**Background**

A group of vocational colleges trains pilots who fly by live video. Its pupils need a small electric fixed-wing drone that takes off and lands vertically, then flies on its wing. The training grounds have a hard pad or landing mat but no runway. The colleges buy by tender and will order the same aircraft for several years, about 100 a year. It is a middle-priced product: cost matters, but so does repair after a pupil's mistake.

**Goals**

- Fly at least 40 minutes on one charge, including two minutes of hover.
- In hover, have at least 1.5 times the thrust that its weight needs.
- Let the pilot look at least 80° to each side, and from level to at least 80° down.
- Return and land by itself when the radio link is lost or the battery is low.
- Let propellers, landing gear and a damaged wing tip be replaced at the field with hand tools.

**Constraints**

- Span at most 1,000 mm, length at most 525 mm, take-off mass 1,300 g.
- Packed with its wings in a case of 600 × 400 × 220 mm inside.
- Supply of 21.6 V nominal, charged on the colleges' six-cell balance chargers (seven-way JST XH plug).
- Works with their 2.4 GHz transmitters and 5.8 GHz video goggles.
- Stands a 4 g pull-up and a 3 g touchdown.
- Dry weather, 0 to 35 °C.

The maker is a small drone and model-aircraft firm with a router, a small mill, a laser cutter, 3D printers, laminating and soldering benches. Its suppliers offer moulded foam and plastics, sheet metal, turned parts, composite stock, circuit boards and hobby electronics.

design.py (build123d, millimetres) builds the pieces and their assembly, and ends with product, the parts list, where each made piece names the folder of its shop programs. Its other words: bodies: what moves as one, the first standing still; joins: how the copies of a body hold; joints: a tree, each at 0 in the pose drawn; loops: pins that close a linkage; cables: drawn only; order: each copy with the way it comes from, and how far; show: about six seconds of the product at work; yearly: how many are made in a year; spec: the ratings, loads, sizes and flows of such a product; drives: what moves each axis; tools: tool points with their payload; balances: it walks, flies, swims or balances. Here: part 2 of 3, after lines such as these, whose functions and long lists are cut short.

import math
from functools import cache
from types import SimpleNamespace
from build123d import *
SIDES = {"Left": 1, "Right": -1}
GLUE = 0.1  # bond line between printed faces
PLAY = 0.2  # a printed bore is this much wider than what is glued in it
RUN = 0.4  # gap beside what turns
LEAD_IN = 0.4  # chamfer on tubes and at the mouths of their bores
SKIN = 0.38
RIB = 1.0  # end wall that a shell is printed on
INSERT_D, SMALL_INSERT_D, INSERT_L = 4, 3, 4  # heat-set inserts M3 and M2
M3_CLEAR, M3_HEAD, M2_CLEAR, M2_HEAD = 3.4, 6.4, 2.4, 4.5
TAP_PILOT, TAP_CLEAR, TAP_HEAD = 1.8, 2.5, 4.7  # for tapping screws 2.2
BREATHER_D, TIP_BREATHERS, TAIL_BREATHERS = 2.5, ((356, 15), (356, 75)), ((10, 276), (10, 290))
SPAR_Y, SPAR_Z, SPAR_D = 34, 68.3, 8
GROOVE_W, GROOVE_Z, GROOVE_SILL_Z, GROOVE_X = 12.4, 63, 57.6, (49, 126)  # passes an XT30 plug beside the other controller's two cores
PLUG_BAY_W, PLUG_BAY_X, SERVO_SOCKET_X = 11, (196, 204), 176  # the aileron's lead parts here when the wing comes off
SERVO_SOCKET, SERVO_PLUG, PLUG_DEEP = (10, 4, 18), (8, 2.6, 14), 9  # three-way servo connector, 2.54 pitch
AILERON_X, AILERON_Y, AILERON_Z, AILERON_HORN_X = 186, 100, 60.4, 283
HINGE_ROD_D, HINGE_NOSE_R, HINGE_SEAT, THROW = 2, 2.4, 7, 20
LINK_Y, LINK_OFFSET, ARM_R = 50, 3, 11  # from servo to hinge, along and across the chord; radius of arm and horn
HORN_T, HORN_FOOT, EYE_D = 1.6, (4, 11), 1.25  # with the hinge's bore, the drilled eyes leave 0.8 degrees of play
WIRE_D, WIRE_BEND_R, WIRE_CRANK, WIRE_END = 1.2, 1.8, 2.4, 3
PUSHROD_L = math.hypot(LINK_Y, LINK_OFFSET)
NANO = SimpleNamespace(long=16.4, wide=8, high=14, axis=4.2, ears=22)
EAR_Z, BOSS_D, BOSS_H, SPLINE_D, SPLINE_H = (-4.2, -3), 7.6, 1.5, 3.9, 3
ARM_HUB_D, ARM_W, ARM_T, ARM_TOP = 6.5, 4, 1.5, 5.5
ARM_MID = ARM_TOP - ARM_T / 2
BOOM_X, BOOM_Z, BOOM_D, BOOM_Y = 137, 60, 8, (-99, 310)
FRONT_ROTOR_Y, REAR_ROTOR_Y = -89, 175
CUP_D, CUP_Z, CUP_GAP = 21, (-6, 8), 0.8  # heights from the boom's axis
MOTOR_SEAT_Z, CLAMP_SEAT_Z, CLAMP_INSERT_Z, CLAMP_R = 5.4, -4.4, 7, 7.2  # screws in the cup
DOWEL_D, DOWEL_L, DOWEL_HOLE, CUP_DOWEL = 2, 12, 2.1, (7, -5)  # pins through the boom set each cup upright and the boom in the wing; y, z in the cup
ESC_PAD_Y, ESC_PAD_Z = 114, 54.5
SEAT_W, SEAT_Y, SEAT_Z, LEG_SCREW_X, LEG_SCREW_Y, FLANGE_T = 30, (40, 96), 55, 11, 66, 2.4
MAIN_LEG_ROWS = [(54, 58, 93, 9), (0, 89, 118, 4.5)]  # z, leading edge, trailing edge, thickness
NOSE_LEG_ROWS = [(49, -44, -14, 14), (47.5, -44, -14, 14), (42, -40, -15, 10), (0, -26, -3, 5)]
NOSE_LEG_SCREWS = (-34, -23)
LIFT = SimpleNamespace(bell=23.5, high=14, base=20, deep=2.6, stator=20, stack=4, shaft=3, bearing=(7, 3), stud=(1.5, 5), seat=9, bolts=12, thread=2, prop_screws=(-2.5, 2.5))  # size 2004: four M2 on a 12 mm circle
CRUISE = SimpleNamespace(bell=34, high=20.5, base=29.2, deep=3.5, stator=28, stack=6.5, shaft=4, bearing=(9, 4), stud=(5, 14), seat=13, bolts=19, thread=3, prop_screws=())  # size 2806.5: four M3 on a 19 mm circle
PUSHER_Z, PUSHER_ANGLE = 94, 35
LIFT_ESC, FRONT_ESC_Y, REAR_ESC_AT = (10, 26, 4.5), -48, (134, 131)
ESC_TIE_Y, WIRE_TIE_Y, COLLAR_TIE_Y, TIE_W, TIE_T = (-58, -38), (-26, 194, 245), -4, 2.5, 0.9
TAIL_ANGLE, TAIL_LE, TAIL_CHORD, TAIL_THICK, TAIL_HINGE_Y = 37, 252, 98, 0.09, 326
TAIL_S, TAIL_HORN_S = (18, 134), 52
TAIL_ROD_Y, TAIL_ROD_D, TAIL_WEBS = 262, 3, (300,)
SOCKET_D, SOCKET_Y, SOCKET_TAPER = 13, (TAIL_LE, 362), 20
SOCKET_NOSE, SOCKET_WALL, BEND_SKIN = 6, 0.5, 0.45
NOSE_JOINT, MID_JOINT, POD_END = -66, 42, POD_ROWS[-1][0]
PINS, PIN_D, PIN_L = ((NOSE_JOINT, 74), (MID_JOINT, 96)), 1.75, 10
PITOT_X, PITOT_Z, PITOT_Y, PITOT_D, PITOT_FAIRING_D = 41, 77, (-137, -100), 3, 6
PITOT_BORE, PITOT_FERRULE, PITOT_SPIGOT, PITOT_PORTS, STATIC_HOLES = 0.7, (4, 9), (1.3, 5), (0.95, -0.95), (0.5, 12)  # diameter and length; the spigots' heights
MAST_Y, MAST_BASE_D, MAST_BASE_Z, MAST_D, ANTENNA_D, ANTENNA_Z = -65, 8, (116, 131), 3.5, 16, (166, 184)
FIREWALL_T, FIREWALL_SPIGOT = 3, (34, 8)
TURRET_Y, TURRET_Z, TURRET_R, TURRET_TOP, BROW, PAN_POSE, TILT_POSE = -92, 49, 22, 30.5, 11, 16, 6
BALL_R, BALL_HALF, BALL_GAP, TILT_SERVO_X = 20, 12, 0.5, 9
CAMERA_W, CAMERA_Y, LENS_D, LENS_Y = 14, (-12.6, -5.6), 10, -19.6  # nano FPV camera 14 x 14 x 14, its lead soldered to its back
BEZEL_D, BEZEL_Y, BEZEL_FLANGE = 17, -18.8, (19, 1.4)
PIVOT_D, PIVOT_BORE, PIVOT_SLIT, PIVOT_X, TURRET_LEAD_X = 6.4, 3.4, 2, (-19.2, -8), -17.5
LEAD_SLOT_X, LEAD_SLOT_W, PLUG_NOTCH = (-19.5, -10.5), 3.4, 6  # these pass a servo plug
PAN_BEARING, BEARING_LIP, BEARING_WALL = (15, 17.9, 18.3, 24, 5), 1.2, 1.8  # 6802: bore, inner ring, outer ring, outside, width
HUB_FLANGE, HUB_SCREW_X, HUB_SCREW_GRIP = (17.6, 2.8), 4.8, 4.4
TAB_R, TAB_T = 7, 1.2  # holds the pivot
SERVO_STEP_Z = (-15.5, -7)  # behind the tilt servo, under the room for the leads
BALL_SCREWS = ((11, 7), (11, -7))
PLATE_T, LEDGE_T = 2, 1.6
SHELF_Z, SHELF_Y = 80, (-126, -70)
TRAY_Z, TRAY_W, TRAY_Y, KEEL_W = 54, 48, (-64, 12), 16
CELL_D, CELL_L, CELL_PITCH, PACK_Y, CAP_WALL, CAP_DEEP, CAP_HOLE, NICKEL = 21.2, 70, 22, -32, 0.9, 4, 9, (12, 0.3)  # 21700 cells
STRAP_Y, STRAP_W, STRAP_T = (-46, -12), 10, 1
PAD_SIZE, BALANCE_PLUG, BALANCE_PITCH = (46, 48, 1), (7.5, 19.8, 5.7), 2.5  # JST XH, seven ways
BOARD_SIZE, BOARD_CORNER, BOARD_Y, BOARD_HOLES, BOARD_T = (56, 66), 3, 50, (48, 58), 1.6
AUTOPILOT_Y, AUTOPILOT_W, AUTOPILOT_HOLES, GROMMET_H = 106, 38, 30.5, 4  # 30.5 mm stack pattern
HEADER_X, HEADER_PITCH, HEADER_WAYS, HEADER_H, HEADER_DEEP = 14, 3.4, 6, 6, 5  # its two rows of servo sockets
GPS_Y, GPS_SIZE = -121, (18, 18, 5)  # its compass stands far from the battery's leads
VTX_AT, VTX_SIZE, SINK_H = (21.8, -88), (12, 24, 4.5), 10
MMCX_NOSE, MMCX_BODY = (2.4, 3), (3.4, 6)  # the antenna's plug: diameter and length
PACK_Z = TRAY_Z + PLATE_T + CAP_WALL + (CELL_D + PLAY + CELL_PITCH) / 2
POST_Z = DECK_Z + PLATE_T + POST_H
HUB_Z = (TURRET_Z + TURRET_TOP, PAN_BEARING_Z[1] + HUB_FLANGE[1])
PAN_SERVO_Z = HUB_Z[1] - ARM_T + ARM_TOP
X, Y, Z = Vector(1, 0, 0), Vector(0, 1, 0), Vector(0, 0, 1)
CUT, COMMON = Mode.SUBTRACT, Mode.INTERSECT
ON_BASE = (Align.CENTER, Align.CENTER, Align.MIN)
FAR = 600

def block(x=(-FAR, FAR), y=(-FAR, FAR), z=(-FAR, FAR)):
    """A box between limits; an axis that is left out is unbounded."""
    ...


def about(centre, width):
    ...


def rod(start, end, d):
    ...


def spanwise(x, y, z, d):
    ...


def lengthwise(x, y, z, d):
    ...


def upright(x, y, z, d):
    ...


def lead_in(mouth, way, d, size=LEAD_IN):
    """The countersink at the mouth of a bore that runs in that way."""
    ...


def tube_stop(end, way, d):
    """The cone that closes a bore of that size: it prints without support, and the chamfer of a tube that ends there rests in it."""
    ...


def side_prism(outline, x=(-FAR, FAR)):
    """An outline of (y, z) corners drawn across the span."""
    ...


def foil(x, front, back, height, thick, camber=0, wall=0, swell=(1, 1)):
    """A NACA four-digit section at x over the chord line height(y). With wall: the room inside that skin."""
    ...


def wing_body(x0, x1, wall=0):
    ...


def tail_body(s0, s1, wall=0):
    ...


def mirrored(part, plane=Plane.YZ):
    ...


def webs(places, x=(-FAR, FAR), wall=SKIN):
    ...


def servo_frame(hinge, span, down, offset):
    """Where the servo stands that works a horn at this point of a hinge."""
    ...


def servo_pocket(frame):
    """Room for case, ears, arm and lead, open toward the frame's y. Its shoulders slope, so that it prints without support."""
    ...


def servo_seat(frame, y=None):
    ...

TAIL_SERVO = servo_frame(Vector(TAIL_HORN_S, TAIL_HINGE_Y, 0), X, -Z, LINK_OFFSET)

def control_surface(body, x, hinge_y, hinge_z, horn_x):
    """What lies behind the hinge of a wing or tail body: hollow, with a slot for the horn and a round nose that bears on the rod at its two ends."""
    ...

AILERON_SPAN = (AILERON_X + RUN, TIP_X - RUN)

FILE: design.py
@cache
def make_left_aileron():
    with BuildPart() as aileron:
        add(control_surface(wing_body, AILERON_SPAN, AILERON_Y, AILERON_Z, AILERON_HORN_X))
        shoulder = aileron.edges().filter_by_position(Axis.Y, AILERON_Y - GLUE, AILERON_Y + GLUE).filter_by(lambda edge: edge.length > 100)
        fillet(shoulder.sort_by(Axis.Z)[-1], 0.5)
    return aileron.part


def make_right_aileron():
    return mirrored(make_left_aileron())


def make_control_horn():
    """The hinge's axis is z, aft is x, and the eye lies along y."""
    with BuildPart() as horn:
        with BuildSketch():
            ahead, behind = HORN_FOOT
            Polygon((ahead, 0), (behind, 0), (behind, 5.5), (1, ARM_R + 2), (-1.5, ARM_R - 1.5), (ahead, 5), align=None)
            with Locations((0, ARM_R)):
                Circle(2.4)
                Circle(EYE_D / 2, mode=CUT)
        extrude(amount=HORN_T / 2, both=True)
    return horn.part


def make_pushrod():
    """A Z-bend at each end; they cross the eyes at x = 0 and x = PUSHROD_L."""
    side, end = WIRE_CRANK / 2 + WIRE_BEND_R, WIRE_BEND_R + WIRE_END
    with BuildPart() as pushrod:
        with BuildLine():
            FilletPolyline((-end, -side), (0, -side), (0, side), (PUSHROD_L, side), (PUSHROD_L, -side), (PUSHROD_L + end, -side), radius=WIRE_BEND_R)
        with BuildSketch(Plane((-end, -side, 0), z_dir=X)):
            Circle(WIRE_D / 2)
        sweep()
    return pushrod.part


# ---------------------------------------------------------------- tail: x runs up the panel from the boom, z is the right panel's upper side

TAIL_ROD_S = (TAIL_S[0] - HINGE_SEAT, TAIL_S[1] + 4.5)
RUDDERVATOR_SPAN = (TAIL_S[0] + RUN, TAIL_S[1] - RUN)
TAIL_RODS = ((TAIL_ROD_Y, TAIL_ROD_D), (TAIL_HINGE_Y, HINGE_ROD_D))
TAIL_TOP = Vector(BOOM_X, 0, BOOM_Z) - X.rotate(Axis.Y, TAIL_ANGLE) * (TAIL_S[1] + GLUE)
APEX_R = TAIL_TOP.X / math.sin(math.radians(TAIL_ANGLE))
APEX_Z = TAIL_TOP.Z + APEX_R * (1 - math.cos(math.radians(TAIL_ANGLE)))


def tail_frame(side):
    return Location((side * BOOM_X, 0, BOOM_Z), (0, TAIL_ANGLE - 180 if side > 0 else -TAIL_ANGLE, 0))


def tail_rod_holes():
    return [spanwise((TAIL_ROD_S[0] - GLUE, TAIL_ROD_S[1] + GLUE), y, 0, d + PLAY) for y, d in TAIL_RODS]


def make_tail_socket():
    """A hollow sleeve and stub. Inside it, a tube on four fins takes the boom, which stops in the tube's closed end."""
    (front, back), r, seat = SOCKET_Y, SOCKET_D / 2, (BOOM_D + PLAY) / 2 + SKIN
    with BuildPart() as stub_room:
        add(tail_body(0, TAIL_S[0] + 1, SOCKET_WALL))
        add(lengthwise(0, SOCKET_Y, 0, SOCKET_D), mode=CUT)
        for y, d in TAIL_RODS:  # seats for the rods, gabled toward the bed
            ahead, behind = about(y, d + 2)
            add(side_prism([(ahead, 0), (ahead - r, -r), (behind, -r), (behind, r), (ahead - r, r)]), mode=CUT)
    with BuildPart() as sleeve_room:
        with BuildSketch():
            inside, point_y = r - SOCKET_WALL, BOOM_Y[1] + seat + 0.5
            Polygon((0, point_y), (-seat, point_y - seat), (-seat, front + SOCKET_NOSE), (-inside, front + SOCKET_NOSE), (-inside, back - SOCKET_TAPER), (0.8 - inside, back - 8), (0, back - 2.5), align=None)
        revolve(axis=Axis.Y)
        add([block(about(0, SKIN), (front, point_y + 1)), block(y=(front, point_y + 1), z=about(0, SKIN))], mode=CUT)
    with BuildPart() as socket:
        with BuildSketch():
            with BuildLine():
                Polyline((2 - r, back), (0, back), (0, front), (1 - r, front), (-r, front + SOCKET_NOSE), (-r, back - SOCKET_TAPER))
                TangentArc((-r, back - SOCKET_TAPER), (2 - r, back), tangent=Y)
            make_face()
        revolve(axis=Axis.Y)
        fillet(socket.edges().group_by(Axis.Y)[-1], 3.5)
        add(tail_body(0, TAIL_S[0] - GLUE))
        add([stub_room.part, sleeve_room.part], mode=CUT)
        bore = BOOM_D + PLAY
        add([lead_in((0, front, 0), Y, bore), lengthwise(0, (0, BOOM_Y[1] - LEAD_IN), 0, bore), tube_stop((0, BOOM_Y[1], 0), Y, bore), *tail_rod_holes()], mode=CUT)
        add([spanwise((0, r + 1), BOOM_Y[1] + 7.5, 0, 2), *[upright(s, y, about(0, SOCKET_D), BREATHER_D) for s, y in TAIL_BREATHERS]], mode=CUT)
    return socket.part


@cache
def make_right_tail_panel():
    cove = TAIL_HINGE_Y - HINGE_NOSE_R - RUN
    with BuildPart() as room:
        add(tail_body(TAIL_S[0] + RIB, TAIL_S[1] + 1, SKIN))
        add([*webs(TAIL_WEBS), block(y=(cove - SKIN, FAR)), servo_seat(TAIL_SERVO, (TAIL_ROD_Y, TAIL_WEBS[0]))], mode=CUT)
        add([*webs([TAIL_ROD_Y]), spanwise((0, FAR), TAIL_ROD_Y, 0, TAIL_ROD_D + PLAY + 2 * SKIN)], mode=CUT)
    with BuildPart() as panel:
        add(tail_body(*TAIL_S))
        add(room.part, mode=CUT)
        add(block(y=(cove, FAR)), mode=CUT)
        add(tail_rod_holes()[0], mode=CUT)
        add(servo_pocket(TAIL_SERVO), mode=CUT)
    return panel.part


def make_left_tail_panel():
    return mirrored(make_right_tail_panel(), Plane.XY)


@cache
def make_right_ruddervator():
    return control_surface(tail_body, RUDDERVATOR_SPAN, TAIL_HINGE_Y, 0, TAIL_HORN_S)


def make_left_ruddervator():
    return mirrored(make_right_ruddervator(), Plane.XY)


@cache
def make_left_tail_bend():
    """Half of the arch that joins the panels, in the aircraft's frame."""
    def arch(wall=0, more=0):
        section = foil(0, TAIL_LE, TAIL_LE + TAIL_CHORD, lambda y: APEX_Z, TAIL_THICK, wall=wall)
        return Solid.revolve(Face(section), TAIL_ANGLE + more, Axis((0, 0, APEX_Z - APEX_R), Y))

    with BuildPart() as room:
        add(arch(BEND_SKIN, 2))
        add([block((-1, RIB)), *webs(TAIL_WEBS, wall=BEND_SKIN), *[block(y=about(y, d + 2)) for y, d in TAIL_RODS]], mode=CUT)
    with BuildPart() as bend:
        add(arch())
        add([room.part, block((-1, GLUE / 2))], mode=CUT)
        add([tail_frame(1) * hole for hole in tail_rod_holes()], mode=CUT)
        add([spanwise(about(0, PIN_L + 0.4), y, APEX_Z, PIN_D + PLAY) for y, _ in TAIL_RODS], mode=CUT)
    return bend.part


def make_right_tail_bend():
    return mirrored(make_left_tail_bend())


# ---------------------------------------------------------------- motor mounts and legs

def motor_clamp(z):
    """One half of the cup that two screws draw shut on the boom, whose axis is y. A dowel through the boom keeps it upright."""
    with BuildPart() as half:
        add(upright(0, 0, CUP_Z, CUP_D))
        chamfer(half.edges().filter_by(GeomType.CIRCLE), 0.8)
        add(block(z=z), mode=COMMON)
        add(lengthwise(0, (-FAR, FAR), 0, BOOM_D), mode=CUT)
        add(upright(0, CUP_DOWEL[0], (CUP_DOWEL[1] - GLUE, CUP_DOWEL[1] + DOWEL_L + GLUE), DOWEL_HOLE), mode=CUT)
        with PolarLocations(CLAMP_R, 2):
            Hole(M2_CLEAR / 2)
    return half.part


def make_motor_saddle():
    with BuildPart() as saddle:
        add(motor_clamp((CUP_GAP / 2, CUP_Z[1])))
        add(upright(0, 0, (CUP_Z[1] - 1.5, CUP_Z[1]), 5), mode=CUT)  # the shaft's turning end
        add([upright(x, 0, (CLAMP_INSERT_Z - INSERT_L, CUP_Z[1]), SMALL_INSERT_D) for x in (CLAMP_R, -CLAMP_R)], mode=CUT)
        with Locations(Plane.XY.offset(MOTOR_SEAT_Z)), PolarLocations(LIFT.bolts / 2, 4, 45):  # the motor's screws lie above the boom
            Hole(M2_CLEAR / 2)
            Cylinder(M2_HEAD / 2, MOTOR_SEAT_Z, align=(Align.CENTER, Align.CENTER, Align.MAX), mode=CUT)
    return saddle.part


def make_motor_cap():
    with BuildPart() as cap:
        add(motor_clamp((CUP_Z[0], -CUP_GAP / 2)))
        with BuildSketch(Plane.XY.offset(CLAMP_SEAT_Z)):
            with PolarLocations(CLAMP_R + 2, 2):
                SlotCenterToCenter(4, M2_HEAD)
        extrude(amount=-5, mode=CUT)
    return cap.part


def leg_blade(rows):
    with BuildPart() as blade:
        for z, ahead, behind, thick in rows:
            with BuildSketch(Plane.XY.offset(z)):
                with Locations((0, (ahead + behind) / 2)):
                    Ellipse(thick / 2, (behind - ahead) / 2)
        loft(ruled=True)
    return blade.part


def make_main_leg():
    front, back = SEAT_Y[0] + PLAY, SEAT_Y[1] - PLAY
    with BuildPart() as leg:
        with BuildSketch(Plane.XZ.offset(-front)):  # carries on the boom's fairing
            with Locations((0, BOOM_Z)):
                Ellipse(12, 9)
        extrude(amount=front - back)
        add(block(z=(SEAT_Z - 1, FAR)), mode=CUT)
        with BuildSketch(Plane.XY.offset(SEAT_Z)):
            with Locations((0, sum(SEAT_Y) / 2)):
                RectangleRounded(SEAT_W, back - front, 5)
        extrude(amount=-FLANGE_T)
        add(leg_blade(MAIN_LEG_ROWS))
        for x in (LEG_SCREW_X, -LEG_SCREW_X):
            add([upright(x, LEG_SCREW_Y, (0, SEAT_Z), M3_CLEAR), upright(x, LEG_SCREW_Y, (0, SEAT_Z - FLANGE_T), M3_HEAD)], mode=CUT)
    return leg.part


def make_nose_leg():
    top = NOSE_LEG_ROWS[0][0]
    with BuildPart() as leg:
        add(leg_blade(NOSE_LEG_ROWS))
        add([upright(0, y, (top - INSERT_L - 2.5, top), INSERT_D) for y in NOSE_LEG_SCREWS], mode=CUT)
    return leg.part


# ---------------------------------------------------------------- camera turret: the pan axis is z, the tilt axis x, the lens looks along -y

TILT_SERVO = Plane((TILT_SERVO_X, 0, 0), Z, X)
PAN_SERVO = Plane((0, TURRET_Y, PAN_SERVO_Z), -Y, -Z)
ARM_SCREW_GRIP = 2.1


def make_turret():
    cheek, arm_face = BALL_HALF + BALL_GAP, TILT_SERVO_X + ARM_TOP
    with BuildPart() as ball_room:
        Sphere(BALL_R + BALL_GAP, rotation=(0, 90, 0))
        add(block(about(0, 2 * cheek)), mode=COMMON)
    with BuildPart() as turret:
        with BuildSketch(Plane.XZ):
            with BuildLine():
                Polyline((0, -TURRET_R), (0, TURRET_TOP), (TURRET_R - 0.5, TURRET_TOP), (TURRET_R, TURRET_TOP - 0.5), (TURRET_R, 0))
                CenterArc((0, 0), TURRET_R, 0, -90)
            make_face()
        revolve(axis=Axis.Z)
        add([block(about(0, 2 * cheek), z=(-FAR, BROW)), ball_room.part], mode=CUT)
        with BuildSketch(Plane.YZ):  # blunts the cheeks' edges
            with Locations((0, BROW)):
                Rectangle(4 * TURRET_R, 4 * TURRET_R, align=(Align.CENTER, Align.MAX))
            SlotCenterPoint((0, BROW), (0, 0), 2 * BALL_R - 5, mode=CUT)
        extrude(amount=TURRET_R, both=True, mode=CUT)
        for x in (HUB_SCREW_X, -HUB_SCREW_X):  # screws into the hub
            add([upright(x, 0, (0, TURRET_TOP), TAP_CLEAR), upright(x, 0, (0, TURRET_TOP - HUB_SCREW_GRIP), TAP_HEAD)], mode=CUT)
        with BuildSketch(Plane.YZ.offset(arm_face)):  # the tilt servo's arm slides up into this key
            SlotCenterPoint((0, -TURRET_R / 2), (0, 0), ARM_HUB_D + PLAY)
            SlotCenterPoint((0, ARM_R / 2), (0, ARM_R), ARM_W + PLAY)
        extrude(amount=-5, mode=CUT)
        add([spanwise((0, FAR), 0, 0, M2_CLEAR), spanwise((arm_face + ARM_SCREW_GRIP, FAR), 0, 0, M2_HEAD)], mode=CUT)
        add([spanwise((-FAR, 0), 0, 0, PIVOT_D + PLAY), spanwise((-FAR, 0), 0, -TAB_R, TAP_PILOT)], mode=CUT)
        with BuildSketch(Plane.YZ.offset(PIVOT_X[0] + TAB_T)):  # the pivot's tab lies here
            SlotCenterPoint((0, -TAB_R / 2), (0, 0), PIVOT_D + PLAY)
        extrude(amount=-5, mode=CUT)
        add(block(LEAD_SLOT_X, about(0, LEAD_SLOT_W), (0, TURRET_TOP)), mode=CUT)  # the plugs pass up through the head, then their leads lie in the cheek
    return turret.part


def make_pan_hub():
    """Hangs in the pan bearing by its flange and carries the turret on z = 0. The servo's arm lies in its slot and only turns it."""
    length = HUB_Z[1] - HUB_Z[0]
    with BuildPart() as hub:
        Cylinder((PAN_BEARING[0] - PLAY) / 2, length, align=ON_BASE)
        chamfer(hub.edges().group_by(Axis.Z)[0], LEAD_IN)
        add(upright(0, 0, (length - HUB_FLANGE[1], length), HUB_FLANGE[0]))
        add(upright(0, 0, (length - ARM_T - 2.1, length), ARM_HUB_D + PLAY), mode=CUT)
        add(block(about(0, ARM_W + GLUE), (0, FAR), (length - ARM_T - 0.3, length)), mode=CUT)
        add([upright(x, 0, (0, 6), TAP_PILOT) for x in (HUB_SCREW_X, -HUB_SCREW_X)], mode=CUT)
    return hub.part


def make_lens_bezel():
    """The dark ring round the lens; the ball's halves hold its flange."""
    back = CAMERA_Y[0] - GLUE
    with BuildPart() as bezel:
        add([lengthwise(0, (BEZEL_Y, back), 0, BEZEL_D), lengthwise(0, (back - BEZEL_FLANGE[1], back), 0, BEZEL_FLANGE[0])])
        chamfer(bezel.edges().group_by(Axis.Y)[0], 0.6)
        add([lengthwise(0, (BEZEL_Y, back), 0, LENS_D + PLAY), lead_in((0, BEZEL_Y, 0), Y, LENS_D + PLAY, 1.6)], mode=CUT)
    return bezel.part


@cache
def ball():
    far = NANO.axis - NANO.long
    with BuildPart() as shell:
        Sphere(BALL_R, rotation=(0, 90, 0))
        add(block(about(0, 2 * BALL_HALF)), mode=COMMON)
        add(block(about(0, CAMERA_W + PLAY), (CAMERA_Y[0] - GLUE, CAMERA_Y[1] + GLUE), about(0, CAMERA_W + PLAY)), mode=CUT)
        add([lengthwise(0, (-FAR, CAMERA_Y[0] - 1), 0, BEZEL_D + PLAY), lengthwise(0, (CAMERA_Y[0] - BEZEL_FLANGE[1] - PLAY, CAMERA_Y[0]), 0, BEZEL_FLANGE[0] + PLAY)], mode=CUT)
        servo_y = about(0, NANO.wide + PLAY)
        add(block((-BALL_HALF + 3, CAMERA_W / 2 - 1.5), (CAMERA_Y[1], 0), about(0, CAMERA_W - 3)), mode=CUT)  # the camera's solder pads and lead
        add(block((-BALL_HALF + 3, TILT_SERVO_X + GLUE), servo_y, (far - GLUE, NANO.axis + GLUE)), mode=CUT)
        add(block((-BALL_HALF + 3, TILT_SERVO_X + EAR_Z[1] + GLUE), servo_y, about((far + NANO.axis) / 2, NANO.ears + PLAY)), mode=CUT)
        add(block((-BALL_HALF + 3, 0), servo_y, (0, 13)), mode=CUT)  # room for the leads
        add([spanwise((0, FAR), 0, 0, BOSS_D + RUN), spanwise((-FAR, 0), 0, 0, PIVOT_D + 0.3)], mode=CUT)
        for y, z in BALL_SCREWS:
            add([spanwise((-FAR, 0), y, z, TAP_CLEAR), spanwise((-FAR, -3), y, z, TAP_HEAD), spanwise((0, 8), y, z, TAP_PILOT)], mode=CUT)
    return shell.part


def make_ball_drive_half():
    with BuildPart() as half:
        add(ball())
        split(bisect_by=Plane.YZ, keep=Keep.TOP)
    return half.part


def make_ball_pivot_half():
    with BuildPart() as half:
        add(ball())
        split(bisect_by=Plane.YZ, keep=Keep.BOTTOM)
        add(block((2 - BALL_HALF, TILT_SERVO_X - NANO.high - GLUE), about(0, NANO.wide + 1), SERVO_STEP_Z))  # this step shuts the servo in, which keeps the ball off both cheeks
        add(block(y=about(0, LEAD_SLOT_W), z=(-PLUG_NOTCH, 0)), mode=CUT)  # the plugs leave the ball by this notch in the bore's unloaded side
    return half.part


def make_tilt_pivot():
    """A hollow journal along z, slit to take the leads, with a tab along x for its screw."""
    with BuildPart() as pivot:
        Cylinder(PIVOT_D / 2, PIVOT_X[1] - PIVOT_X[0], align=ON_BASE)
        chamfer(pivot.edges().group_by(Axis.Z)[-1], 0.4)
        with BuildSketch():
            SlotCenterPoint((TAB_R / 2, 0), (0, 0), PIVOT_D)
        extrude(amount=TAB_T)
        Hole(PIVOT_BORE / 2)
        with Locations((TAB_R, 0)):
            Hole(TAP_CLEAR / 2)
        add(block((-FAR, 0), about(0, PIVOT_SLIT)), mode=CUT)
    return pivot.part


# ---------------------------------------------------------------- bought parts

def motor_base(m):
    with BuildPart() as base:
        with BuildSketch():
            Circle(m.base / 2)
            with PolarLocations(m.base / 2, 4, 45):
                Circle(m.base * 0.17, mode=CUT)
            with PolarLocations(m.bolts / 2, 4):
                Circle(m.thread / 2, mode=CUT)
        extrude(amount=m.deep)
        Cylinder(m.bearing[0] / 2 + 0.8, m.high - 3.5, align=ON_BASE)  # bearing tube
        Hole(m.bearing[0] / 2)
    return base.part


def motor_stator(m):
    middle = (m.deep + m.high - 2.6) / 2
    with BuildPart() as stator:
        with Locations((0, 0, middle)):
            Cylinder(m.stator / 2, m.stack)
            Cylinder(m.stator / 2 - 1, m.high - m.deep - 4.4)
            Hole(m.bearing[0] / 2 + 0.8)
            with PolarLocations(m.stator * 0.44, 12):  # between twelve coils
                Box(m.stator * 0.25, m.stator * 0.04, m.high, mode=CUT)
    return stator.part


def motor_bell(m):
    with BuildPart() as bell:
        add(upright(0, 0, (m.deep + 1.2, m.high - 1), m.bell))
        chamfer(bell.edges().group_by(Axis.Z)[-1], 0.8)
        add(upright(0, 0, (0, m.high - 2.5), m.stator + 0.5), mode=CUT)
        with BuildSketch(Plane.XY.offset(m.high - 3)):  # air windows
            with PolarLocations((m.seat + m.stator) / 4, 6, 30):
                RectangleRounded((m.stator - m.seat) / 2 - 1, m.stator * 0.22, 0.8)
        extrude(amount=3, mode=CUT)
        add([upright(0, 0, (m.high - 3, m.high), m.seat), upright(0, 0, (0.2, m.high - 3), m.shaft - 0.04), upright(0, 0, (m.high, m.high + m.stud[1]), m.stud[0])])
        for x in m.prop_screws:
            add(upright(x, 0, (m.high - 3, m.high), 2), mode=CUT)
    return bell.part


def ring(d, bore, length):
    with BuildPart() as tube:
        with BuildSketch():
            Circle(d / 2)
            if bore:
                Circle(bore / 2, mode=CUT)
        extrude(amount=length)
    return tube.part


def tube(d, bore, length):
    """Carbon tube or rod with chamfered ends."""
    with BuildPart() as stock:
        add(ring(d, bore, length))
        chamfer(stock.edges().filter_by(GeomType.CIRCLE), 0.3)
    return stock.part


def make_boom():
    with BuildPart() as boom:
        add(tube(BOOM_D, BOOM_D - 2, BOOM_Y[1] - BOOM_Y[0]))
        add([lengthwise(0, about(0, 2 * BOOM_D), y - BOOM_Y[0], DOWEL_D) for y in (FRONT_ROTOR_Y + CUP_DOWEL[0], LEG_SCREW_Y, REAR_ROTOR_Y + CUP_DOWEL[0])], mode=CUT)
    return boom.part


def make_dowel():
    with BuildPart() as dowel:
        Cylinder(DOWEL_D / 2, DOWEL_L, align=ON_BASE)
        chamfer(dowel.edges().filter_by(GeomType.CIRCLE), 0.2)
    return dowel.part


def propeller(p, motor, hand):
    """Two blades; a hand of 1 pulls along z when it turns anticlockwise."""
    blade_rows = [(0.05, 0.35), (0.17, 0.62), (0.32, 0.92), (0.48, 1), (0.66, 0.88), (0.82, 0.66), (0.94, 0.42), (1, 0.2)]  # shares of radius and chord
    with BuildPart() as prop:
        for radius, chord in blade_rows:
            r = radius * p.d / 2
            twist = min(math.degrees(math.atan(p.pitch / (2 * math.pi * r))), 28)
            with BuildSketch(Plane.YZ.offset(r).shift_origin((r, 0, p.hub[1] / 2))):
                Ellipse(chord * p.chord / 2, 1.2 - 0.85 * radius, rotation=hand * twist)
        loft()
        add(prop.part.rotate(Axis.Z, 180))
        Cylinder(p.hub[0] / 2, p.hub[1], align=ON_BASE)
        Hole(motor.stud[0] / 2 + 0.05)
        for x in motor.prop_screws:
            with Locations((x, 0)):
                Hole(1.1)
    return prop.part


def servo_case(s):
    """The output's axis is z, and the case's top lies on z = 0."""
    middle = s.axis - s.long / 2
    with BuildPart() as case:
        with BuildSketch(), Locations((middle, 0)):
            RectangleRounded(s.long, s.wide, 0.6)
        extrude(amount=-s.high)
        with BuildSketch(Plane.XY.offset(EAR_Z[0])), Locations((middle, 0)):
            RectangleRounded(s.ears, s.wide, 0.8)
            with GridLocations((s.ears + s.long) / 2, 1, 2, 1):
                Circle(0.8, mode=CUT)
        extrude(amount=EAR_Z[1] - EAR_Z[0])
        Cylinder(BOSS_D / 2, BOSS_H, align=ON_BASE)
        add(upright(0, 0, (-2, BOSS_H), SPLINE_D + 0.1), mode=CUT)
    return case.part


def make_servo_output():
    with BuildPart() as output:
        add(upright(0, 0, (-2, BOSS_H + SPLINE_H), SPLINE_D))
        with BuildSketch(Plane.XY.offset(BOSS_H + 0.3)), PolarLocations(SPLINE_D / 2, 15):  # spline
            Rectangle(0.4, 0.35)
        extrude(amount=SPLINE_H, mode=CUT)
        add(upright(0, 0, (0.5, BOSS_H + SPLINE_H), 2), mode=CUT)
    return output.part


def make_servo_arm():
    with BuildPart() as arm:
        add(upright(0, 0, (BOSS_H + 0.3, ARM_TOP), ARM_HUB_D))
        with BuildSketch(Plane.XY.offset(ARM_TOP)):
            SlotCenterPoint((ARM_R / 2, 0), (ARM_R, 0), ARM_W)
            with Locations((ARM_R, 0), (ARM_R - 3, 0)):
                Circle(EYE_D / 2, mode=CUT)
        extrude(amount=-ARM_T)
        add([upright(0, 0, (0, BOSS_H + SPLINE_H), SPLINE_D), upright(0, 0, (0, ARM_TOP), 2.2)], mode=CUT)
    return arm.part


def module(size):
    """A small board in its shrink sleeve."""
    with BuildPart() as unit:
        Box(*size, align=ON_BASE)
        fillet(unit.edges().filter_by(Axis.Y), 1)
    return unit.part


def make_video_transmitter():
    with BuildPart() as unit:
        add(module(VTX_SIZE))
        add(lengthwise(0, (-VTX_SIZE[1] / 2, MMCX_NOSE[1] - VTX_SIZE[1] / 2), VTX_SIZE[2] / 2, MMCX_NOSE[0]), mode=CUT)
    return unit.part


def make_antenna_plug():
    with BuildPart() as plug:
        add([upright(0, 0, (0, MMCX_NOSE[1]), MMCX_NOSE[0] + 0.04), upright(0, 0, (-MMCX_BODY[1], 0), MMCX_BODY[0])])
    return plug.part


HEADER_FLOOR = (GROMMET_H + BOARD_T) / 2 + HEADER_H - HEADER_DEEP


def header_way(side, n):
    """The floor of a servo socket on the autopilot, counted from the front."""
    return Vector(side * HEADER_X, (n - (HEADER_WAYS - 1) / 2) * HEADER_PITCH, HEADER_FLOOR)


def make_autopilot():
    with BuildPart() as unit:
        with BuildSketch(Plane.XY.offset((GROMMET_H - BOARD_T) / 2)):
            RectangleRounded(AUTOPILOT_W, AUTOPILOT_W, 3)
        extrude(amount=BOARD_T)
        top = (GROMMET_H + BOARD_T) / 2
        with Locations((0, 0, top)):
            Box(10, 10, 1.4, align=ON_BASE)  # processor
            with GridLocations(1, 32, 1, 2):
                Box(22, 5, 4.5, align=ON_BASE)  # keyed sockets with their plugs
            with GridLocations(2 * HEADER_X, 1, 2, 1):
                Box(SERVO_SOCKET[0] - 0.4, HEADER_WAYS * HEADER_PITCH + 1, HEADER_H, align=ON_BASE)
        add([Pos(header_way(side, n)) * servo_key(0, (0, HEADER_DEEP)) for side in SIDES.values() for n in range(HEADER_WAYS)], mode=CUT)
        with GridLocations(AUTOPILOT_HOLES, AUTOPILOT_HOLES, 2, 2):
            Cylinder(3, GROMMET_H, align=ON_BASE)
            Hole(1.6)
    return unit.part


def make_gps():
    with BuildPart() as unit:
        Box(*GPS_SIZE[:2], GPS_SIZE[2] / 2, align=ON_BASE)
        Box(15, 15, GPS_SIZE[2], align=ON_BASE)  # ceramic patch
    return unit.part


def make_heat_sink():
    with BuildPart() as sink:
        Box(*VTX_SIZE[:2], SINK_H, align=ON_BASE)
        with Locations((0, 0, 2)), GridLocations(2.75, 1, 4, 1):
            Box(1.75, VTX_SIZE[1], SINK_H, align=ON_BASE, mode=CUT)
    return sink.part

def make_pitot_tube():
    """Total pressure enters at the tip and static pressure at four side holes; each leaves by its own spigot."""
    length = PITOT_Y[1] - PITOT_Y[0]
    back = length - PITOT_SPIGOT[1]
    with BuildPart() as probe:
        Cylinder(PITOT_D / 2, back, align=ON_BASE)
        fillet(probe.edges().group_by(Axis.Z)[0], 0.8)
        add([upright(0, 0, (back - PITOT_FERRULE[1], back), PITOT_FERRULE[0]), *[upright(x, 0, (back, length), PITOT_SPIGOT[0]) for x in PITOT_PORTS]])
        add([upright(0, 0, (0, STATIC_HOLES[1] - 2), PITOT_BORE), *[upright(x, 0, (back, length), PITOT_BORE) for x in PITOT_PORTS]], mode=CUT)
        add([rod(way * 0.8 + Z * STATIC_HOLES[1], way * PITOT_D + Z * STATIC_HOLES[1], STATIC_HOLES[0]) for way in (X, Y, -X, -Y)], mode=CUT)
    return probe.part


def make_camera():
    with BuildPart() as camera:
        add(block(about(0, CAMERA_W), CAMERA_Y, about(0, CAMERA_W)))
        add(lengthwise(0, (LENS_Y, CAMERA_Y[0]), 0, LENS_D))
        chamfer(camera.edges().group_by(Axis.Y)[0], 0.6)
        with Locations((0, LENS_Y - 11.9, 0)):
            Sphere(12.5, mode=CUT)  # the hood in front of the glass
    return camera.part


def make_antenna():
    with BuildPart() as antenna:
        add(upright(0, 0, ANTENNA_Z, ANTENNA_D))
        fillet(antenna.edges().filter_by(GeomType.CIRCLE), 2)
        add(upright(0, 0, (MAST_BASE_Z[0] - 1, ANTENNA_Z[0]), MAST_D))
    return antenna.part


def make_cell():
    with BuildPart() as cell:
        Cylinder(CELL_D / 2, CELL_L - 0.6, align=ON_BASE)
        fillet(cell.edges().filter_by(GeomType.CIRCLE), 0.6)
        Cylinder(5, CELL_L, align=ON_BASE)  # plus pole
    return cell.part


def make_battery_pad():
    with BuildPart() as pad:
        Box(*PAD_SIZE, align=ON_BASE)
    return pad.part


def nickel_strip(length):
    with BuildPart() as strip:
        Box(length + NICKEL[0], *NICKEL, align=ON_BASE)
    return strip.part


def make_balance_plug():
    """Its leads enter on the +x side."""
    with BuildPart() as plug:
        Box(*BALANCE_PLUG, align=ON_BASE)
        with Locations((-BALANCE_PLUG[0] / 2, 0, BALANCE_PLUG[2] / 2)), GridLocations(1, BALANCE_PITCH, 1, 7):
            Box(8, 1, 1, mode=CUT)
    return plug.part


def taut(circles, grow):
    """The face inside a string drawn round circles (x, y, radius), listed anticlockwise."""
    spots = [(Vector(x, y), r + grow) for x, y, r in circles]
    pairs = list(zip(spots, spots[1:] + spots[:1]))
    outward = [(b - a).normalized().rotate(Axis.Z, -math.degrees(math.acos((p - q) / (b - a).length))) for (a, p), (b, q) in pairs]
    edges = []
    for ((a, p), (b, q)), before, after in zip(pairs, outward[-1:] + outward, outward):
        edges += [Edge.make_tangent_arc(a + before * p, Z.cross(before), a + after * p), Edge.make_line(a + after * p, b + after * q)]
    return Face(Wire(edges))


def band(circles, thick, width):
    """A strap drawn tight round circles."""
    with BuildPart() as strap:
        with BuildSketch():
            add(taut(circles, thick))
            add(taut(circles, 0.02), mode=CUT)
        extrude(amount=width / 2, both=True)
    return strap.part


def battery_strap(on_top=None):
    """Round tray and cells, and round a load of (width, height) that lies on them."""
    half = [(TRAY_W / 2 - 0.2, TRAY_Z - PACK_Z + 0.6, 0.6), *[(CELL_PITCH, row * CELL_PITCH / 2, CELL_D / 2) for row in (-1, 1)]]
    if on_top:
        half.append((on_top[0] / 2 - 0.1, (CELL_PITCH + CELL_D) / 2 + on_top[1] - 0.5, 0.5))
    return band([*half, *[(-x, y, r) for x, y, r in reversed(half)]], STRAP_T, STRAP_W)


def boom_bundle(d, thick, wide):
    """A tube, and a load that lies beside it along x."""
    return [(0, 0, d / 2), *[(d / 2 + thick - 1, y, 1) for y in about(0, wide - 2)]]


def nacelle_bundle(station):
    """A boom's fairing, and the rear controller under it."""
    _, half, high = station
    under = [(x, ESC_PAD_Z - BOOM_Z - LIFT_ESC[2] + 1, 1) for x in about(BOOM_X - REAR_ESC_AT[0], LIFT_ESC[0] - 2)]
    return [(half - high, 0, high), (high - half, 0, high), *under]


def cable_tie(circles):
    """A tie round a bundle, with its ratchet head underneath."""
    x, y, r = min(circles, key=lambda circle: circle[1] - circle[2])
    with BuildPart() as tie:
        add(band(circles, TIE_T, TIE_W) if len(circles) > 1 else Pos(0, 0, -TIE_W / 2) * ring(2 * (r + TIE_T), 2 * r + 0.04, TIE_W))
        with Locations((x, y - r - 1.9)):
            Box(4, 3.4, 4)
    return tie.part


def xt_key(size, grow, z):
    with BuildPart() as housing:
        with BuildSketch(Plane.XY.offset(z[0])) as outline:
            Rectangle(size.long + grow, size.wide + grow)
            chamfer(outline.vertices().group_by(Axis.X)[-1], size.key + 0.3 * grow)
        extrude(amount=z[1] - z[0])
    return housing.part


def xt_connector(size, shrouded, on_board):
    """One half of a power connector, with its mouth up and its key toward +x. The half that is live has covered contacts and enters the other's shroud."""
    mouth = (size.body, size.body + size.deep)
    with BuildPart() as half:
        add(xt_key(size, 0, (0, mouth[shrouded])))
        add(xt_key(size, -2 * size.wall + (0 if shrouded else 0.04), mouth), mode=CUT if shrouded else Mode.ADD)
        if on_board:
            add([upright(x, 0, (-BOARD_T - 1.5, 0), size.hole - 0.2) for x in about(0, size.pitch)])
    return half.part


def servo_key(grow, z):
    with BuildPart() as housing:
        with BuildSketch(Plane.XY.offset(z[0])) as outline:
            Rectangle(SERVO_PLUG[0] + grow, SERVO_PLUG[1] + grow)
            chamfer(outline.vertices().group_by(Axis.Y)[-1], 0.6)  # the key
        extrude(amount=z[1] - z[0])
    return housing.part


def make_servo_socket():
    with BuildPart() as socket:
        Box(*SERVO_SOCKET, align=ON_BASE)
        add(servo_key(0, (0, PLUG_DEEP)), mode=CUT)
    return socket.part


def make_servo_plug():
    return servo_key(0.04, (PLUG_DEEP - SERVO_PLUG[2], PLUG_DEEP))


def screw(d, length, head, high, drive):
    """A screw with a rounded or cylindrical head; drive is its hexagon, or 0 for a cross recess."""
    with BuildPart() as bolt:
        Cylinder(head / 2, high, align=ON_BASE)
        fillet(bolt.edges().group_by(Axis.Z)[-1], 0.2 if high >= d else high * 0.7)
        add(upright(0, 0, (-length, 0), d))
        with BuildSketch(Plane.XY.offset(high)):
            if drive:
                RegularPolygon(drive / 2, 6, major_radius=False)
            else:
                Rectangle(d, 0.5)
                Rectangle(0.5, d)
        extrude(amount=-0.55 * high, mode=CUT)
    return bolt.part


def countersunk_screw(d, length):
    with BuildPart() as bolt:
        Cone(d / 2, 1.12 * d, 0.62 * d, align=(Align.CENTER, Align.CENTER, Align.MAX))
        add(upright(0, 0, (-length, -0.62 * d), d))
        with BuildSketch():
            RegularPolygon(1, 6, major_radius=False)
        extrude(amount=-1.3, mode=CUT)
    return bolt.part


def make_lock_nut():
    with BuildPart() as nut:
        with BuildSketch():
            RegularPolygon(4, 6, major_radius=False)
        extrude(amount=4.7)
        Cylinder(3.7, 6.2, align=ON_BASE)
        Hole(2.5)
    return nut.part


def threaded_insert(outside, d):
    with BuildPart() as insert:
        add(upright(0, 0, (-INSERT_L, 0), outside))
        Hole(d / 2)
    return insert.part


# ---------------------------------------------------------------- where the copies stand

HERE = Location()
UPSIDE_DOWN = Rot(180, 0, 0)
TURRET_AT = Location((0, TURRET_Y, TURRET_Z), (0, 0, PAN_POSE))
BALL_AT = TURRET_AT * Rot(TILT_POSE, 0, 0)
TILT_AXIS = Plane(TURRET_AT).x_dir
FIREWALL_AT = Plane((0, POD_END + GLUE + FIREWALL_T, PUSHER_Z), X, Y).location
PACK_ENDS, PACK_TOP = about(PACK_Y, CELL_L), PACK_Z + (CELL_PITCH + CELL_D) / 2

# name, x, y, hand of the propeller, angle of its blades
ROTORS = [("front left", BOOM_X, FRONT_ROTOR_Y, -1, 28), ("rear right", -BOOM_X, REAR_ROTOR_Y, -1, 0), ("front right", -BOOM_X, FRONT_ROTOR_Y, 1, 86), ("rear left", BOOM_X, REAR_ROTOR_Y, 1, 0)]
CUPS = [Pos(x, y, BOOM_Z) for _, x, y, _, _ in ROTORS]
LIFT_BASES = [cup * Location((0, 0, CUP_Z[1]), (0, 0, 45)) for cup in CUPS]
LIFT_BELLS = [cup * Location((0, 0, CUP_Z[1]), (0, 0, rotor[-1])) for cup, rotor in zip(CUPS, ROTORS)]
PUSHER_BELL = FIREWALL_AT * Rot(0, 0, 90 - PUSHER_ANGLE)


def linkage(name, horn_at, span, down, offset):
    """Servo, arm, pushrod and horn of one control surface: a parallelogram."""
    servo = servo_frame(horn_at, span, down, offset)
    arm_eye = servo.origin + span * ARM_MID + down * ARM_R
    along = (horn_at + down * ARM_R - arm_eye).normalized()
    return SimpleNamespace(name=name, hinge=horn_at, span=span, down=down, arm_eye=arm_eye, servo=servo.location, arm=Plane(servo.origin, down, span).location,
                           horn=Plane(horn_at, Y, Y.cross(down)).location, pushrod=Plane(arm_eye, along, along.cross(span)).location)


def tail_linkage(name, side):
    frame = Plane(tail_frame(side))
    return linkage(name, frame.from_local_coords((TAIL_HORN_S, TAIL_HINGE_Y, 0)), frame.x_dir, frame.z_dir * side, LINK_OFFSET)


LINKAGES = [*[linkage(f"{word.lower()} aileron", Vector(side * AILERON_HORN_X, AILERON_Y, AILERON_Z), X * side, -Z, -LINK_OFFSET) for word, side in SIDES.items()],
            *[tail_linkage(f"{word.lower()} ruddervator", side) for word, side in SIDES.items()]]
CAMERA_SERVOS = [PAN_SERVO.location, BALL_AT * TILT_SERVO.location]
CAMERA_ARMS = [Plane(PAN_SERVO.origin, Plane(TURRET_AT).y_dir, -Z).location, TURRET_AT * TILT_SERVO.location]

# The six cells in series, as column and row; neighbours face opposite ways
CELL_SPOTS = [Vector(column * CELL_PITCH, 0, PACK_Z + row * CELL_PITCH / 2) for column, row in ((-1, 1), (-1, -1), (0, -1), (1, -1), (1, 1), (0, 1))]
CELLS = [Plane(spot + Y * PACK_ENDS[k % 2], X, Y * (-1) ** k).location for k, spot in enumerate(CELL_SPOTS)]
CELL_LINKS = [Plane((a + b) / 2 + Y * PACK_ENDS[k % 2], b - a, -Y * (-1) ** k).location for k, (a, b) in enumerate(zip(CELL_SPOTS, CELL_SPOTS[1:]))]
CELL_TABS = [Plane(spot + Y * PACK_ENDS[1], X, Y).location for spot in (CELL_SPOTS[0], CELL_SPOTS[-1])]
SERVO_PLUG_Z = GROOVE_Z - SERVO_SOCKET[1] / 2
SERVO_PLUGS = [Plane((side * SERVO_SOCKET_X, SPAR_Y, SERVO_PLUG_Z), Y * side, X * side).location for side in SIDES.values()]
ANTENNA_PLUG_AT = Vector(VTX_AT[0], VTX_AT[1] - VTX_SIZE[1] / 2, SHELF_Z + PLATE_T + VTX_SIZE[2] / 2)
HEADER_PLUGS = [(side, n) for side in SIDES.values() for n in range(HEADER_WAYS) if (side, n) != (1, 0)]


def socket_at(connector):
    _, x, y, angle = connector
    return Location((x, BOARD_Y + y, POST_Z + BOARD_T), (0, 0, angle))


def plug_at(connector):
    return socket_at(connector) * Pos(0, 0, 2 * connector[0].body + connector[0].deep) * UPSIDE_DOWN


def header_plug_at(side, n):
    return Pos(header_way(side, n) + Vector(0, AUTOPILOT_Y, POST_Z + PLUG_DEEP)) * Rot(0, 180, 0)


def along_x(side, x, y, z):
    return Plane((side * x, y, z), z_dir=X * side).location


def round_boom(side, y):
    """A frame on a boom whose x points inboard and whose y points up."""
    return Plane((side * BOOM_X, y, BOOM_Z), -X * side, Y * side).location


# ---------------------------------------------------------------- product

def copies(name, *numbers):
    return [f"{name}-{n}" for n in numbers]


def run_of(name, first, count):
    return copies(name, *range(first, first + count))


def xyz(vector):
    return [round(v, 4) for v in Vector(vector)]


def printed(material, finish, *names):
    return {name: {"folder": name.lower().replace(" ", "_"), "material": material, "finish": finish} for name in names}


def handed(*names):
    return [f"{word} {name}" for name in names for word in SIDES]


def bought(what, material, finish, grams=None, threads=None):
    return {"bought": what, "material": material, "finish": finish, **({"grams": grams} if grams else {}), **({"threads": threads} if threads else {})}


def thread(d, x, y, z, male=False):
    return {"male": male, "d": d, "pitch": {2: 0.4, 3: 0.5, 5: 0.8}[d], "from": [x, y, z[0]], "to": [x, y, z[1]]}


def outrunner(name, what, m, grams):
    r = m.bolts / 2
    shaft = [thread(2, x, 0, (m.high, m.high - 3)) for x in m.prop_screws] or [thread(m.stud[0], 0, 0, (m.high, m.high + m.stud[1]), True)]
    return {f"{name} base": bought(what, "aluminium 7075", "black anodised", grams[0], [thread(m.thread, x, y, (0, m.deep)) for x, y in ((r, 0), (-r, 0), (0, r), (0, -r))]),
            f"{name} stator": bought(what, "copper on silicon steel", "copper", grams[1]),
            f"{name} bearing": bought(what, "bearing steel", "steel", grams[2]),
            f"{name} bell": bought(what, "aluminium and steel", "#23272e paint", grams[3], shaft)}


def carbon(what):
    return bought(f"carbon fibre {what}, cut to length and chamfered", "carbon fibre", "black plastic")


WHITE, RED = "#ecebe4 plastic", "#b3171f plastic"
SLIM_SERVO, NANO_SERVO = "hobby servo slim 8 g, metal gears, 0.2 N m, 5 V", "hobby servo nano 4 g, metal gears, 180 degrees, 0.07 N m, 5 V"
OUTPUT_THREAD = [thread(2, 0, 0, (BOSS_H + SPLINE_H, 0.5))]

pieces = {
    **printed("ASA", WHITE, "Pod nose", "Pod front", "Pod rear", "Battery hatch", "Rear hatch", "Tail socket", *handed("wing root", "wing tip", "tail panel", "tail bend")),
    **printed("ASA", RED, *handed("wing panel", "aileron", "ruddervator")),
    **printed("PETG", WHITE, "Firewall", "Battery tray", "Deck", "Camera shelf", "Antenna base", "Control horn", "Cell cap", "Turret", "Ball drive half", "Ball pivot half", "Tilt pivot", "Pan hub", "Pan mount", *handed("root rib")),
    **printed("PETG", "black plastic", "Lens bezel"),
    **printed("PETG", RED, "Main leg", "Nose leg", "Motor saddle", "Motor cap"),
    "Pushrod": {"folder": "pushrod", "material": "stainless steel 304", "finish": "stainless steel"},
    "Power board": {"folder": "power_board", "material": "FR4", "finish": "green"},
    "Boom": carbon("tube 8 x 6, cross-drilled in a jig"), "Main spar": carbon("tube 8 x 6"), "Outer spar": carbon("tube 6 x 4, sanded to 5.9"), "Rear spar": carbon("tube 4 x 2"),
    "Aileron rod": carbon("rod 2"), "Ruddervator rod": carbon("rod 2"), "Tail rod": carbon("rod 3"),
    **outrunner("Lift motor", "brushless outrunner motor 2004, 1700 KV, 25.2 V 18 A", LIFT, (2, 7, 0.35, 7)),
    **outrunner("Pusher motor", "brushless outrunner motor 2806.5, 1300 KV, shaft 5, 25.2 V 38 A", CRUISE, (5, 19.7, 0.8, 20.7)),
    "Clockwise propeller": bought("propeller 5 x 3, two blades, clockwise", "PC", "#e8761e plastic", 2.4),
    "Anticlockwise propeller": bought("propeller 5 x 3, two blades, anticlockwise", "PC", "#e8761e plastic", 2.4),
    "Pusher propeller": bought("propeller 7 x 4, two blades", "PA6-GF30", "black plastic", 6),
    "Lift controller": bought("brushless speed controller 20 A, 25.2 V, in shrink sleeve", "FR4", "black plastic", 4.5),
    "Pusher controller": bought("brushless speed controller 40 A, 25.2 V, in shrink sleeve", "FR4", "black plastic", 9),
    "Aileron servo": bought(SLIM_SERVO, "PA6-GF30", "black plastic", 7.3),
    "Tail servo": bought(SLIM_SERVO, "PA6-GF30", "#27508f plastic", 7.3),
    "Servo output": bought(SLIM_SERVO, "brass", "brass", 0.5, OUTPUT_THREAD),
    "Camera servo": bought(NANO_SERVO, "PA6-GF30", "black plastic", 3.5),
    "Camera servo output": bought(NANO_SERVO, "brass", "brass", 0.5, OUTPUT_THREAD),
    "Servo arm": bought("servo arm 11 mm, 15-tooth spline, holes 1.25", "acetal (POM)", "white plastic", 0.2),
    "Camera": bought("nano FPV camera 14 x 14 x 14, 5 V 0.6 W", "ABS", "black plastic", 3),
    "Video transmitter": bought("video transmitter 5.8 GHz, 5 V 2 W", "FR4", "black plastic", 4),
    "Heat sink": bought("finned heat sink 12 x 24 x 10, 18 K/W, self-adhesive", "aluminium", "black anodised"),
    "Antenna": bought("video antenna 5.8 GHz on a coaxial stem", "ABS", "black plastic", 6),
    "Antenna plug": bought("MMCX plug on the antenna's lead", "brass", "brass", 0.4),
    "Autopilot": bought("flight controller with gyros and barometer, 12 PWM sockets on a 5 V rail of their own, 30.5 mm holes on grommets, 5 V 1 W", "FR4", "#1d3f8a plastic", 9),
    "Satellite receiver": bought("satellite receiver with compass, 5 V 0.2 W", "FR4", "#b98a5c plastic", 5),
    "Radio receiver": bought("radio receiver 2.4 GHz with ceramic antenna, 5 V 0.3 W", "FR4", "black plastic", 1.5),
    "Airspeed sensor": bought("differential pressure sensor, 5 V", "FR4", "grey plastic", 3),
    "Pitot tube": bought("pitot-static probe 3 mm with two hose spigots", "aluminium", "black anodised"),
    "Cell": bought("lithium-ion cell 21700, tabless, 3.6 V, 5000 mAh, 70 A, 140 A for 5 s", "steel", "#4c9a6a plastic", 69),
    "Cell link": bought("nickel-plated copper strip 12 x 0.3, cut to length", "copper", "nickel"),
    "Cell tab": bought("nickel-plated copper strip 12 x 0.3, cut to length", "copper", "nickel"),
    "Balance plug": bought("JST XH plug, seven ways, for the balancing charger", "PA6", "white plastic", 0.8),
    "Battery pad": bought("self-adhesive foam pad 1 mm, cut to size", "foam", "black rubber"),
    **{name: bought("hook-and-loop strap 10 mm", "fabric", "black fabric", 2) for name in ("Battery strap", "Plug strap")},
    **{name: bought(f"XT60 {kind}, 60 A, 120 A for 10 s", "PA6", "yellow plastic", 3.5) for name, kind in (
        ("Battery socket", "board connector, male"), ("Battery plug", "cable plug, female"), ("Pusher socket", "board connector, female"), ("Pusher plug", "cable plug, male"))},
    "Lift socket": bought("XT30 board connector, female, 30 A", "PA6", "yellow plastic", 1),
    "Lift plug": bought("XT30 cable plug, male, 30 A", "PA6", "yellow plastic", 1),
    "Signal plug": bought("servo lead plug, three ways, 3 A", "PA6", "black plastic", 0.4),
    "Aileron socket": bought("servo lead socket, three ways, 3 A", "PA6", "black plastic", 0.6),
    "Aileron plug": bought("servo lead plug, three ways, 3 A", "PA6", "black plastic", 0.4),
    **{name: {**bought("cable tie 2.5 x 100, nylon", "PA6", "black plastic"), "flexible": True} for name in ("Controller tie", "Wire tie", "Collar tie", "Fairing tie", "Fairing end tie")},
    "Alignment pin": bought("ASA filament 1.75, cut to length", "ASA", "orange plastic"),
    "Boom dowel": {"bought": "ISO2338 2x12"},
    "Pan bearing inner ring": {"bought": "BEARING 6802"},
    "Pan bearing outer ring": {"bought": "BEARING 6802"},
    "Magnet": {"bought": "MAGNET 6x3"},
    "Insert": {"bought": "INSERT M3x4"},
    "Clamp insert": {"bought": "INSERT M2x4"},
    # Screws that go into metal have a thread-locking patch; the tapping screws lock in their own thread
    "Lift motor screw": {"bought": "ISO7045 M2x5", "finish": "blackened steel"},
    "Clamp screw": {"bought": "ISO7045 M2x10", "finish": "blackened steel"},
    "Propeller screw": {"bought": "ISO7045 M2x8", "finish": "blackened steel"},
    "Arm screw": {"bought": "ISO7045 M2x4"},
    "Turret screw": {"bought": "ISO7045 M2x6"},
    "Ball screw": {"bought": "TAPPING 2.2x9.5"},
    "Hub screw": {"bought": "TAPPING 2.2x9.5"},
    "Tapping screw": {"bought": "TAPPING 2.2x6.5"},
    "Short screw": {"bought": "ISO7380 M3x6", "finish": "blackened steel"},
    "Long screw": {"bought": "ISO7380 M3x8", "finish": "blackened steel"},
    "Nose leg screw": {"bought": "ISO10642 M3x10"},
    "Pusher nut": {"bought": "ISO7040 M5"},
}

# Inserts and screws, by where they go
NOSE_LEG_INSERTS, DECK_INSERTS = run_of("Insert", 1, 2), run_of("Insert", 3, 8)
BOARD_SCREWS, PUSHER_SCREWS = run_of("Short screw", 1, 4), run_of("Short screw", 5, 4)
AUTOPILOT_SCREWS = run_of("Long screw", 1, 4)
LEFT_FIREWALL_SCREW, RIGHT_FIREWALL_SCREW, PIVOT_SCREW, *PAN_MOUNT_SCREWS = run_of("Tapping screw", 1, 5)
PAN_RINGS, SIGNAL_PLUGS = ["Pan bearing inner ring-1", "Pan bearing outer ring-1"], run_of("Signal plug", 1, len(HEADER_PLUGS))
SOCKETS, PLUGS = ([f"Battery {half}-1", f"Pusher {half}-1", *run_of(f"Lift {half}", 1, 4)] for half in ("socket", "plug"))
MAGNET_HOSTS = ["Pod nose-1"] * 2 + ["Pod front-1"] * 2 + ["Pod rear-1"] * 4 + ["Battery hatch-1"] * 4 + ["Rear hatch-1"] * 4


def put(names, way=None, travel=30):
    names = [names] if isinstance(names, str) else names
    return {"put": names, "from": xyz(way), "travel": travel} if way else {"put": names}


def wrap(name, how):
    return {"put": [name], "in_place": how}


def group(name, steps, way, travel):
    """Built on the bench, then put in as one."""
    return [{"group": name, "steps": steps}, put(f"@{name}", way, travel)]


def hinge(name, on, at, axis, span=None):
    return {"name": name, "type": "hinge", "on": on, "moves": name, "at": xyz(at), "axis": xyz(axis), **({"range": span} if span else {})}


def magnets_in(host):
    return [f"Magnet-{n}" for n, name in enumerate(MAGNET_HOSTS, 1) if name == host]


def motor_parts(name, n):
    return [f"{name} base-{n}", f"{name} stator-{n}", *run_of(f"{name} bearing", 2 * n - 1, 2), f"{name} bell-{n}"]


bodies, joints, loops, drives = {"airframe": []}, [], [], []
joins = [
    *[[a, b, "glue"] for a, b in (
        ("Pod nose-1", "Pod front-1"), ("Pod rear-1", "Pod front-1"), ("Deck-1", "Pod rear-1"), ("Deck-1", "Pod front-1"), ("Battery tray-1", "Pod front-1"), ("Battery pad-1", "Battery tray-1"), ("Camera shelf-1", "Pod nose-1"),
        ("Main spar-1", "Pod front-1"), ("Rear spar-1", "Pod rear-1"), ("Pitot tube-1", "Pod nose-1"), ("Antenna base-1", "Battery hatch-1"), ("Antenna-1", "Antenna base-1"), ("Camera servo-1", "Pan mount-1"))],
    *[[a, b, "glue"] for a, b in (  # double-sided tape, which lets go for a change
        ("Satellite receiver-1", "Camera shelf-1"), ("Video transmitter-1", "Camera shelf-1"), ("Heat sink-1", "Video transmitter-1"),
        ("Radio receiver-1", "Deck-1"), ("Airspeed sensor-1", "Deck-1"), ("Pusher controller-1", "Deck-1"))],
    *[[f"Alignment pin-{n}", host, "glue"] for n in range(1, 5) for host in ("Pod front-1", "Pod nose-1" if n <= 2 else "Pod rear-1")],
    *[[f"Magnet-{n}", host, "glue"] for n, host in enumerate(MAGNET_HOSTS, 1)],
    *[[f"Magnet-{n}", f"Magnet-{n + 8}", "magnet"] for n in range(1, 9)],  # left and right pairs face opposite ways, so that their fields cancel at the compass
    *[[insert, "Nose leg-1", "press"] for insert in NOSE_LEG_INSERTS], *[[insert, "Deck-1", "press"] for insert in DECK_INSERTS],  # all inserts are knurled and melted in
    *[[f"Cell link-{n}", cell, "weld"] for n in range(1, 6) for cell in run_of("Cell", n, 2)], ["Cell tab-1", "Cell-1", "weld"], ["Cell tab-2", "Cell-6", "weld"],  # spot welds, over a paper ring round each plus pole
    *[[cap, cell, "glue"] for cap in run_of("Cell cap", 1, 2) for cell in run_of("Cell", 1, 6)],
    *[[strap, held, "tie"] for strap in ("Battery strap-1", "Plug strap-1") for held in ("Battery tray-1", "Cell-1", "Cell-5")], ["Plug strap-1", "Balance plug-1", "tie"],  # closed by hook and loop
    *[[socket, "Power board-1", "solder"] for socket in SOCKETS],
    *[[plug, socket, "press"] for plug, socket in zip(PLUGS, SOCKETS)],  # all plugs hold by their sprung contacts and pull out by hand
    *[[plug, "Autopilot-1", "press"] for plug in SIGNAL_PLUGS], ["Antenna plug-1", "Video transmitter-1", "press"],
    [PAN_RINGS[0], "Pan hub-1", "glue"], [PAN_RINGS[1], "Camera shelf-1", "glue"],  # each ring lies on a shoulder, and the glue takes up the scatter of its printed seat
    ["Servo arm-5", "Camera servo output-1", "press"], ["Servo arm-6", "Camera servo output-2", "press"],  # all arms slide onto a spline and are screwed
]

# Lift rotors and pusher: direct drives, braked electrically. Torque is 9.55 / KV times the current.
# At full throttle a lift rotor turns at 29000 rpm and lifts 7.4 N: the four together twice the weight.
rotor_steps, propeller_steps = [], []
for n, (name, x, y, hand, _) in enumerate(ROTORS, 1):
    blades, blade_screws = f"{'Anticlockwise' if hand > 0 else 'Clockwise'} propeller-{(n - 1) % 2 + 1}", run_of("Propeller screw", 2 * n - 1, 2)
    saddle, clamp_inserts = f"Motor saddle-{n}", run_of("Clamp insert", 2 * n - 1, 2)
    bodies[f"{name} rotor"] = [f"Lift motor bell-{n}", blades, *blade_screws]
    joints.append(hinge(f"{name} rotor", "airframe", (x, y, BOOM_Z + CUP_Z[1]), Z * hand))
    drives.append({"joint": f"{name} rotor", "by": [f"Lift motor stator-{n}", f"Lift motor bell-{n}"], "rated": 0.06, "peak": 0.1, "speed": 174000})
    joins += [[insert, saddle, "press"] for insert in clamp_inserts]
    rotor_steps += [put(f"Boom dowel-{n}", Z), *group(f"{name} motor", [put(saddle), put(clamp_inserts, Z), put(motor_parts("Lift motor", n), Z), put(run_of("Lift motor screw", 4 * n - 3, 4), -Z)], Z, 30),
                    put(f"Motor cap-{n}", -Z), put(run_of("Clamp screw", 2 * n - 1, 2), -Z)]
    propeller_steps += [put(blades, Z), put(blade_screws, Z)]
bodies["pusher"] = ["Pusher motor bell-1", "Pusher propeller-1", "Pusher nut-1"]
joints.append(hinge("pusher", "airframe", FIREWALL_AT.position, Y))
drives.append({"joint": "pusher", "by": ["Pusher motor stator-1", "Pusher motor bell-1"], "rated": 0.15, "peak": 0.25, "speed": 120000})

# Ailerons and ruddervators. The autopilot trims each servo's neutral. Hot glue holds the servos, and spirit frees them.
# Horn and arm are hooked onto the pushrod first; then servo and horn go into pocket and slot together.
servo_steps = []
for n, link in enumerate(LINKAGES, 1):
    word, in_wing = link.name.split()[0].capitalize(), n <= 2
    surface, case = f"{link.name.capitalize()}-1", f"Aileron servo-{n}" if in_wing else f"Tail servo-{n - 2}"
    axis = link.span * math.copysign(1, link.span.X)
    bodies.update({f"{link.name} servo": [f"Servo output-{n}", f"Servo arm-{n}", f"Arm screw-{n}"], f"{link.name} pushrod": [f"Pushrod-{n}"], link.name: [surface, f"Control horn-{n}"]})
    joints += [hinge(f"{link.name} servo", "airframe", link.servo.position, axis, [-THROW, THROW]), hinge(f"{link.name} pushrod", f"{link.name} servo", link.arm_eye, axis), hinge(link.name, "airframe", link.hinge, axis)]
    loops.append({"between": [f"{link.name} pushrod", link.name], "at": xyz(link.hinge + link.down * ARM_R), "axis": xyz(axis)})
    drives.append({"joint": f"{link.name} servo", "by": [case, f"Servo output-{n}"], "rated": 0.07, "peak": 0.2, "speed": 500})
    joins += [[case, f"{word} {'wing' if in_wing else 'tail'} panel-1", "glue"], [f"Servo arm-{n}", f"Servo output-{n}", "press"], [f"Control horn-{n}", surface, "glue"]]
    hooked = [{"put": [eye], "along": f"Pushrod-{n}"} for eye in (f"Control horn-{n}", f"Servo arm-{n}")]
    servo_steps.append(group(f"{link.name} linkage", [put(f"Pushrod-{n}"), *hooked, put([case, f"Servo output-{n}"], -link.span), put(f"Arm screw-{n}", link.span)], link.down, 30))

# Camera turret
bodies["camera pan"] = ["Turret-1", "Pan hub-1", PAN_RINGS[0], *run_of("Hub screw", 1, 2), "Tilt pivot-1", PIVOT_SCREW, *run_of("Camera servo output", 1, 2), *run_of("Servo arm", 5, 2), "Arm screw-5", "Turret screw-1"]
bodies["camera tilt"] = ["Ball drive half-1", "Ball pivot half-1", "Camera-1", "Lens bezel-1", "Camera servo-2", *run_of("Ball screw", 1, 2)]
joints += [hinge("camera pan", "airframe", TURRET_AT.position, Z, [-90 - PAN_POSE, 90 - PAN_POSE]), hinge("camera tilt", "camera pan", TURRET_AT.position, TILT_AXIS, [-10 - TILT_POSE, 90 - TILT_POSE])]
drives += [{"joint": "camera pan", "by": ["Camera servo-1", "Camera servo output-1"], "rated": 0.025, "peak": 0.07, "speed": 600},
           {"joint": "camera tilt", "by": ["Camera servo output-2", "Camera servo-2"], "rated": 0.025, "peak": 0.07, "speed": 600}]

# Wing halves, booms and tail
TAIL_PINS = run_of("Alignment pin", 5, 2)
joins += [["Right tail bend-1", "Left tail bend-1", "glue"], *[[pin, f"{word} tail bend-1", "glue"] for pin in TAIL_PINS for word in SIDES]]
centre_steps, boom_steps, tail_steps, outer_steps = [], [], [put("Left tail bend-1"), put(TAIL_PINS, -X), put("Right tail bend-1", -X)], []
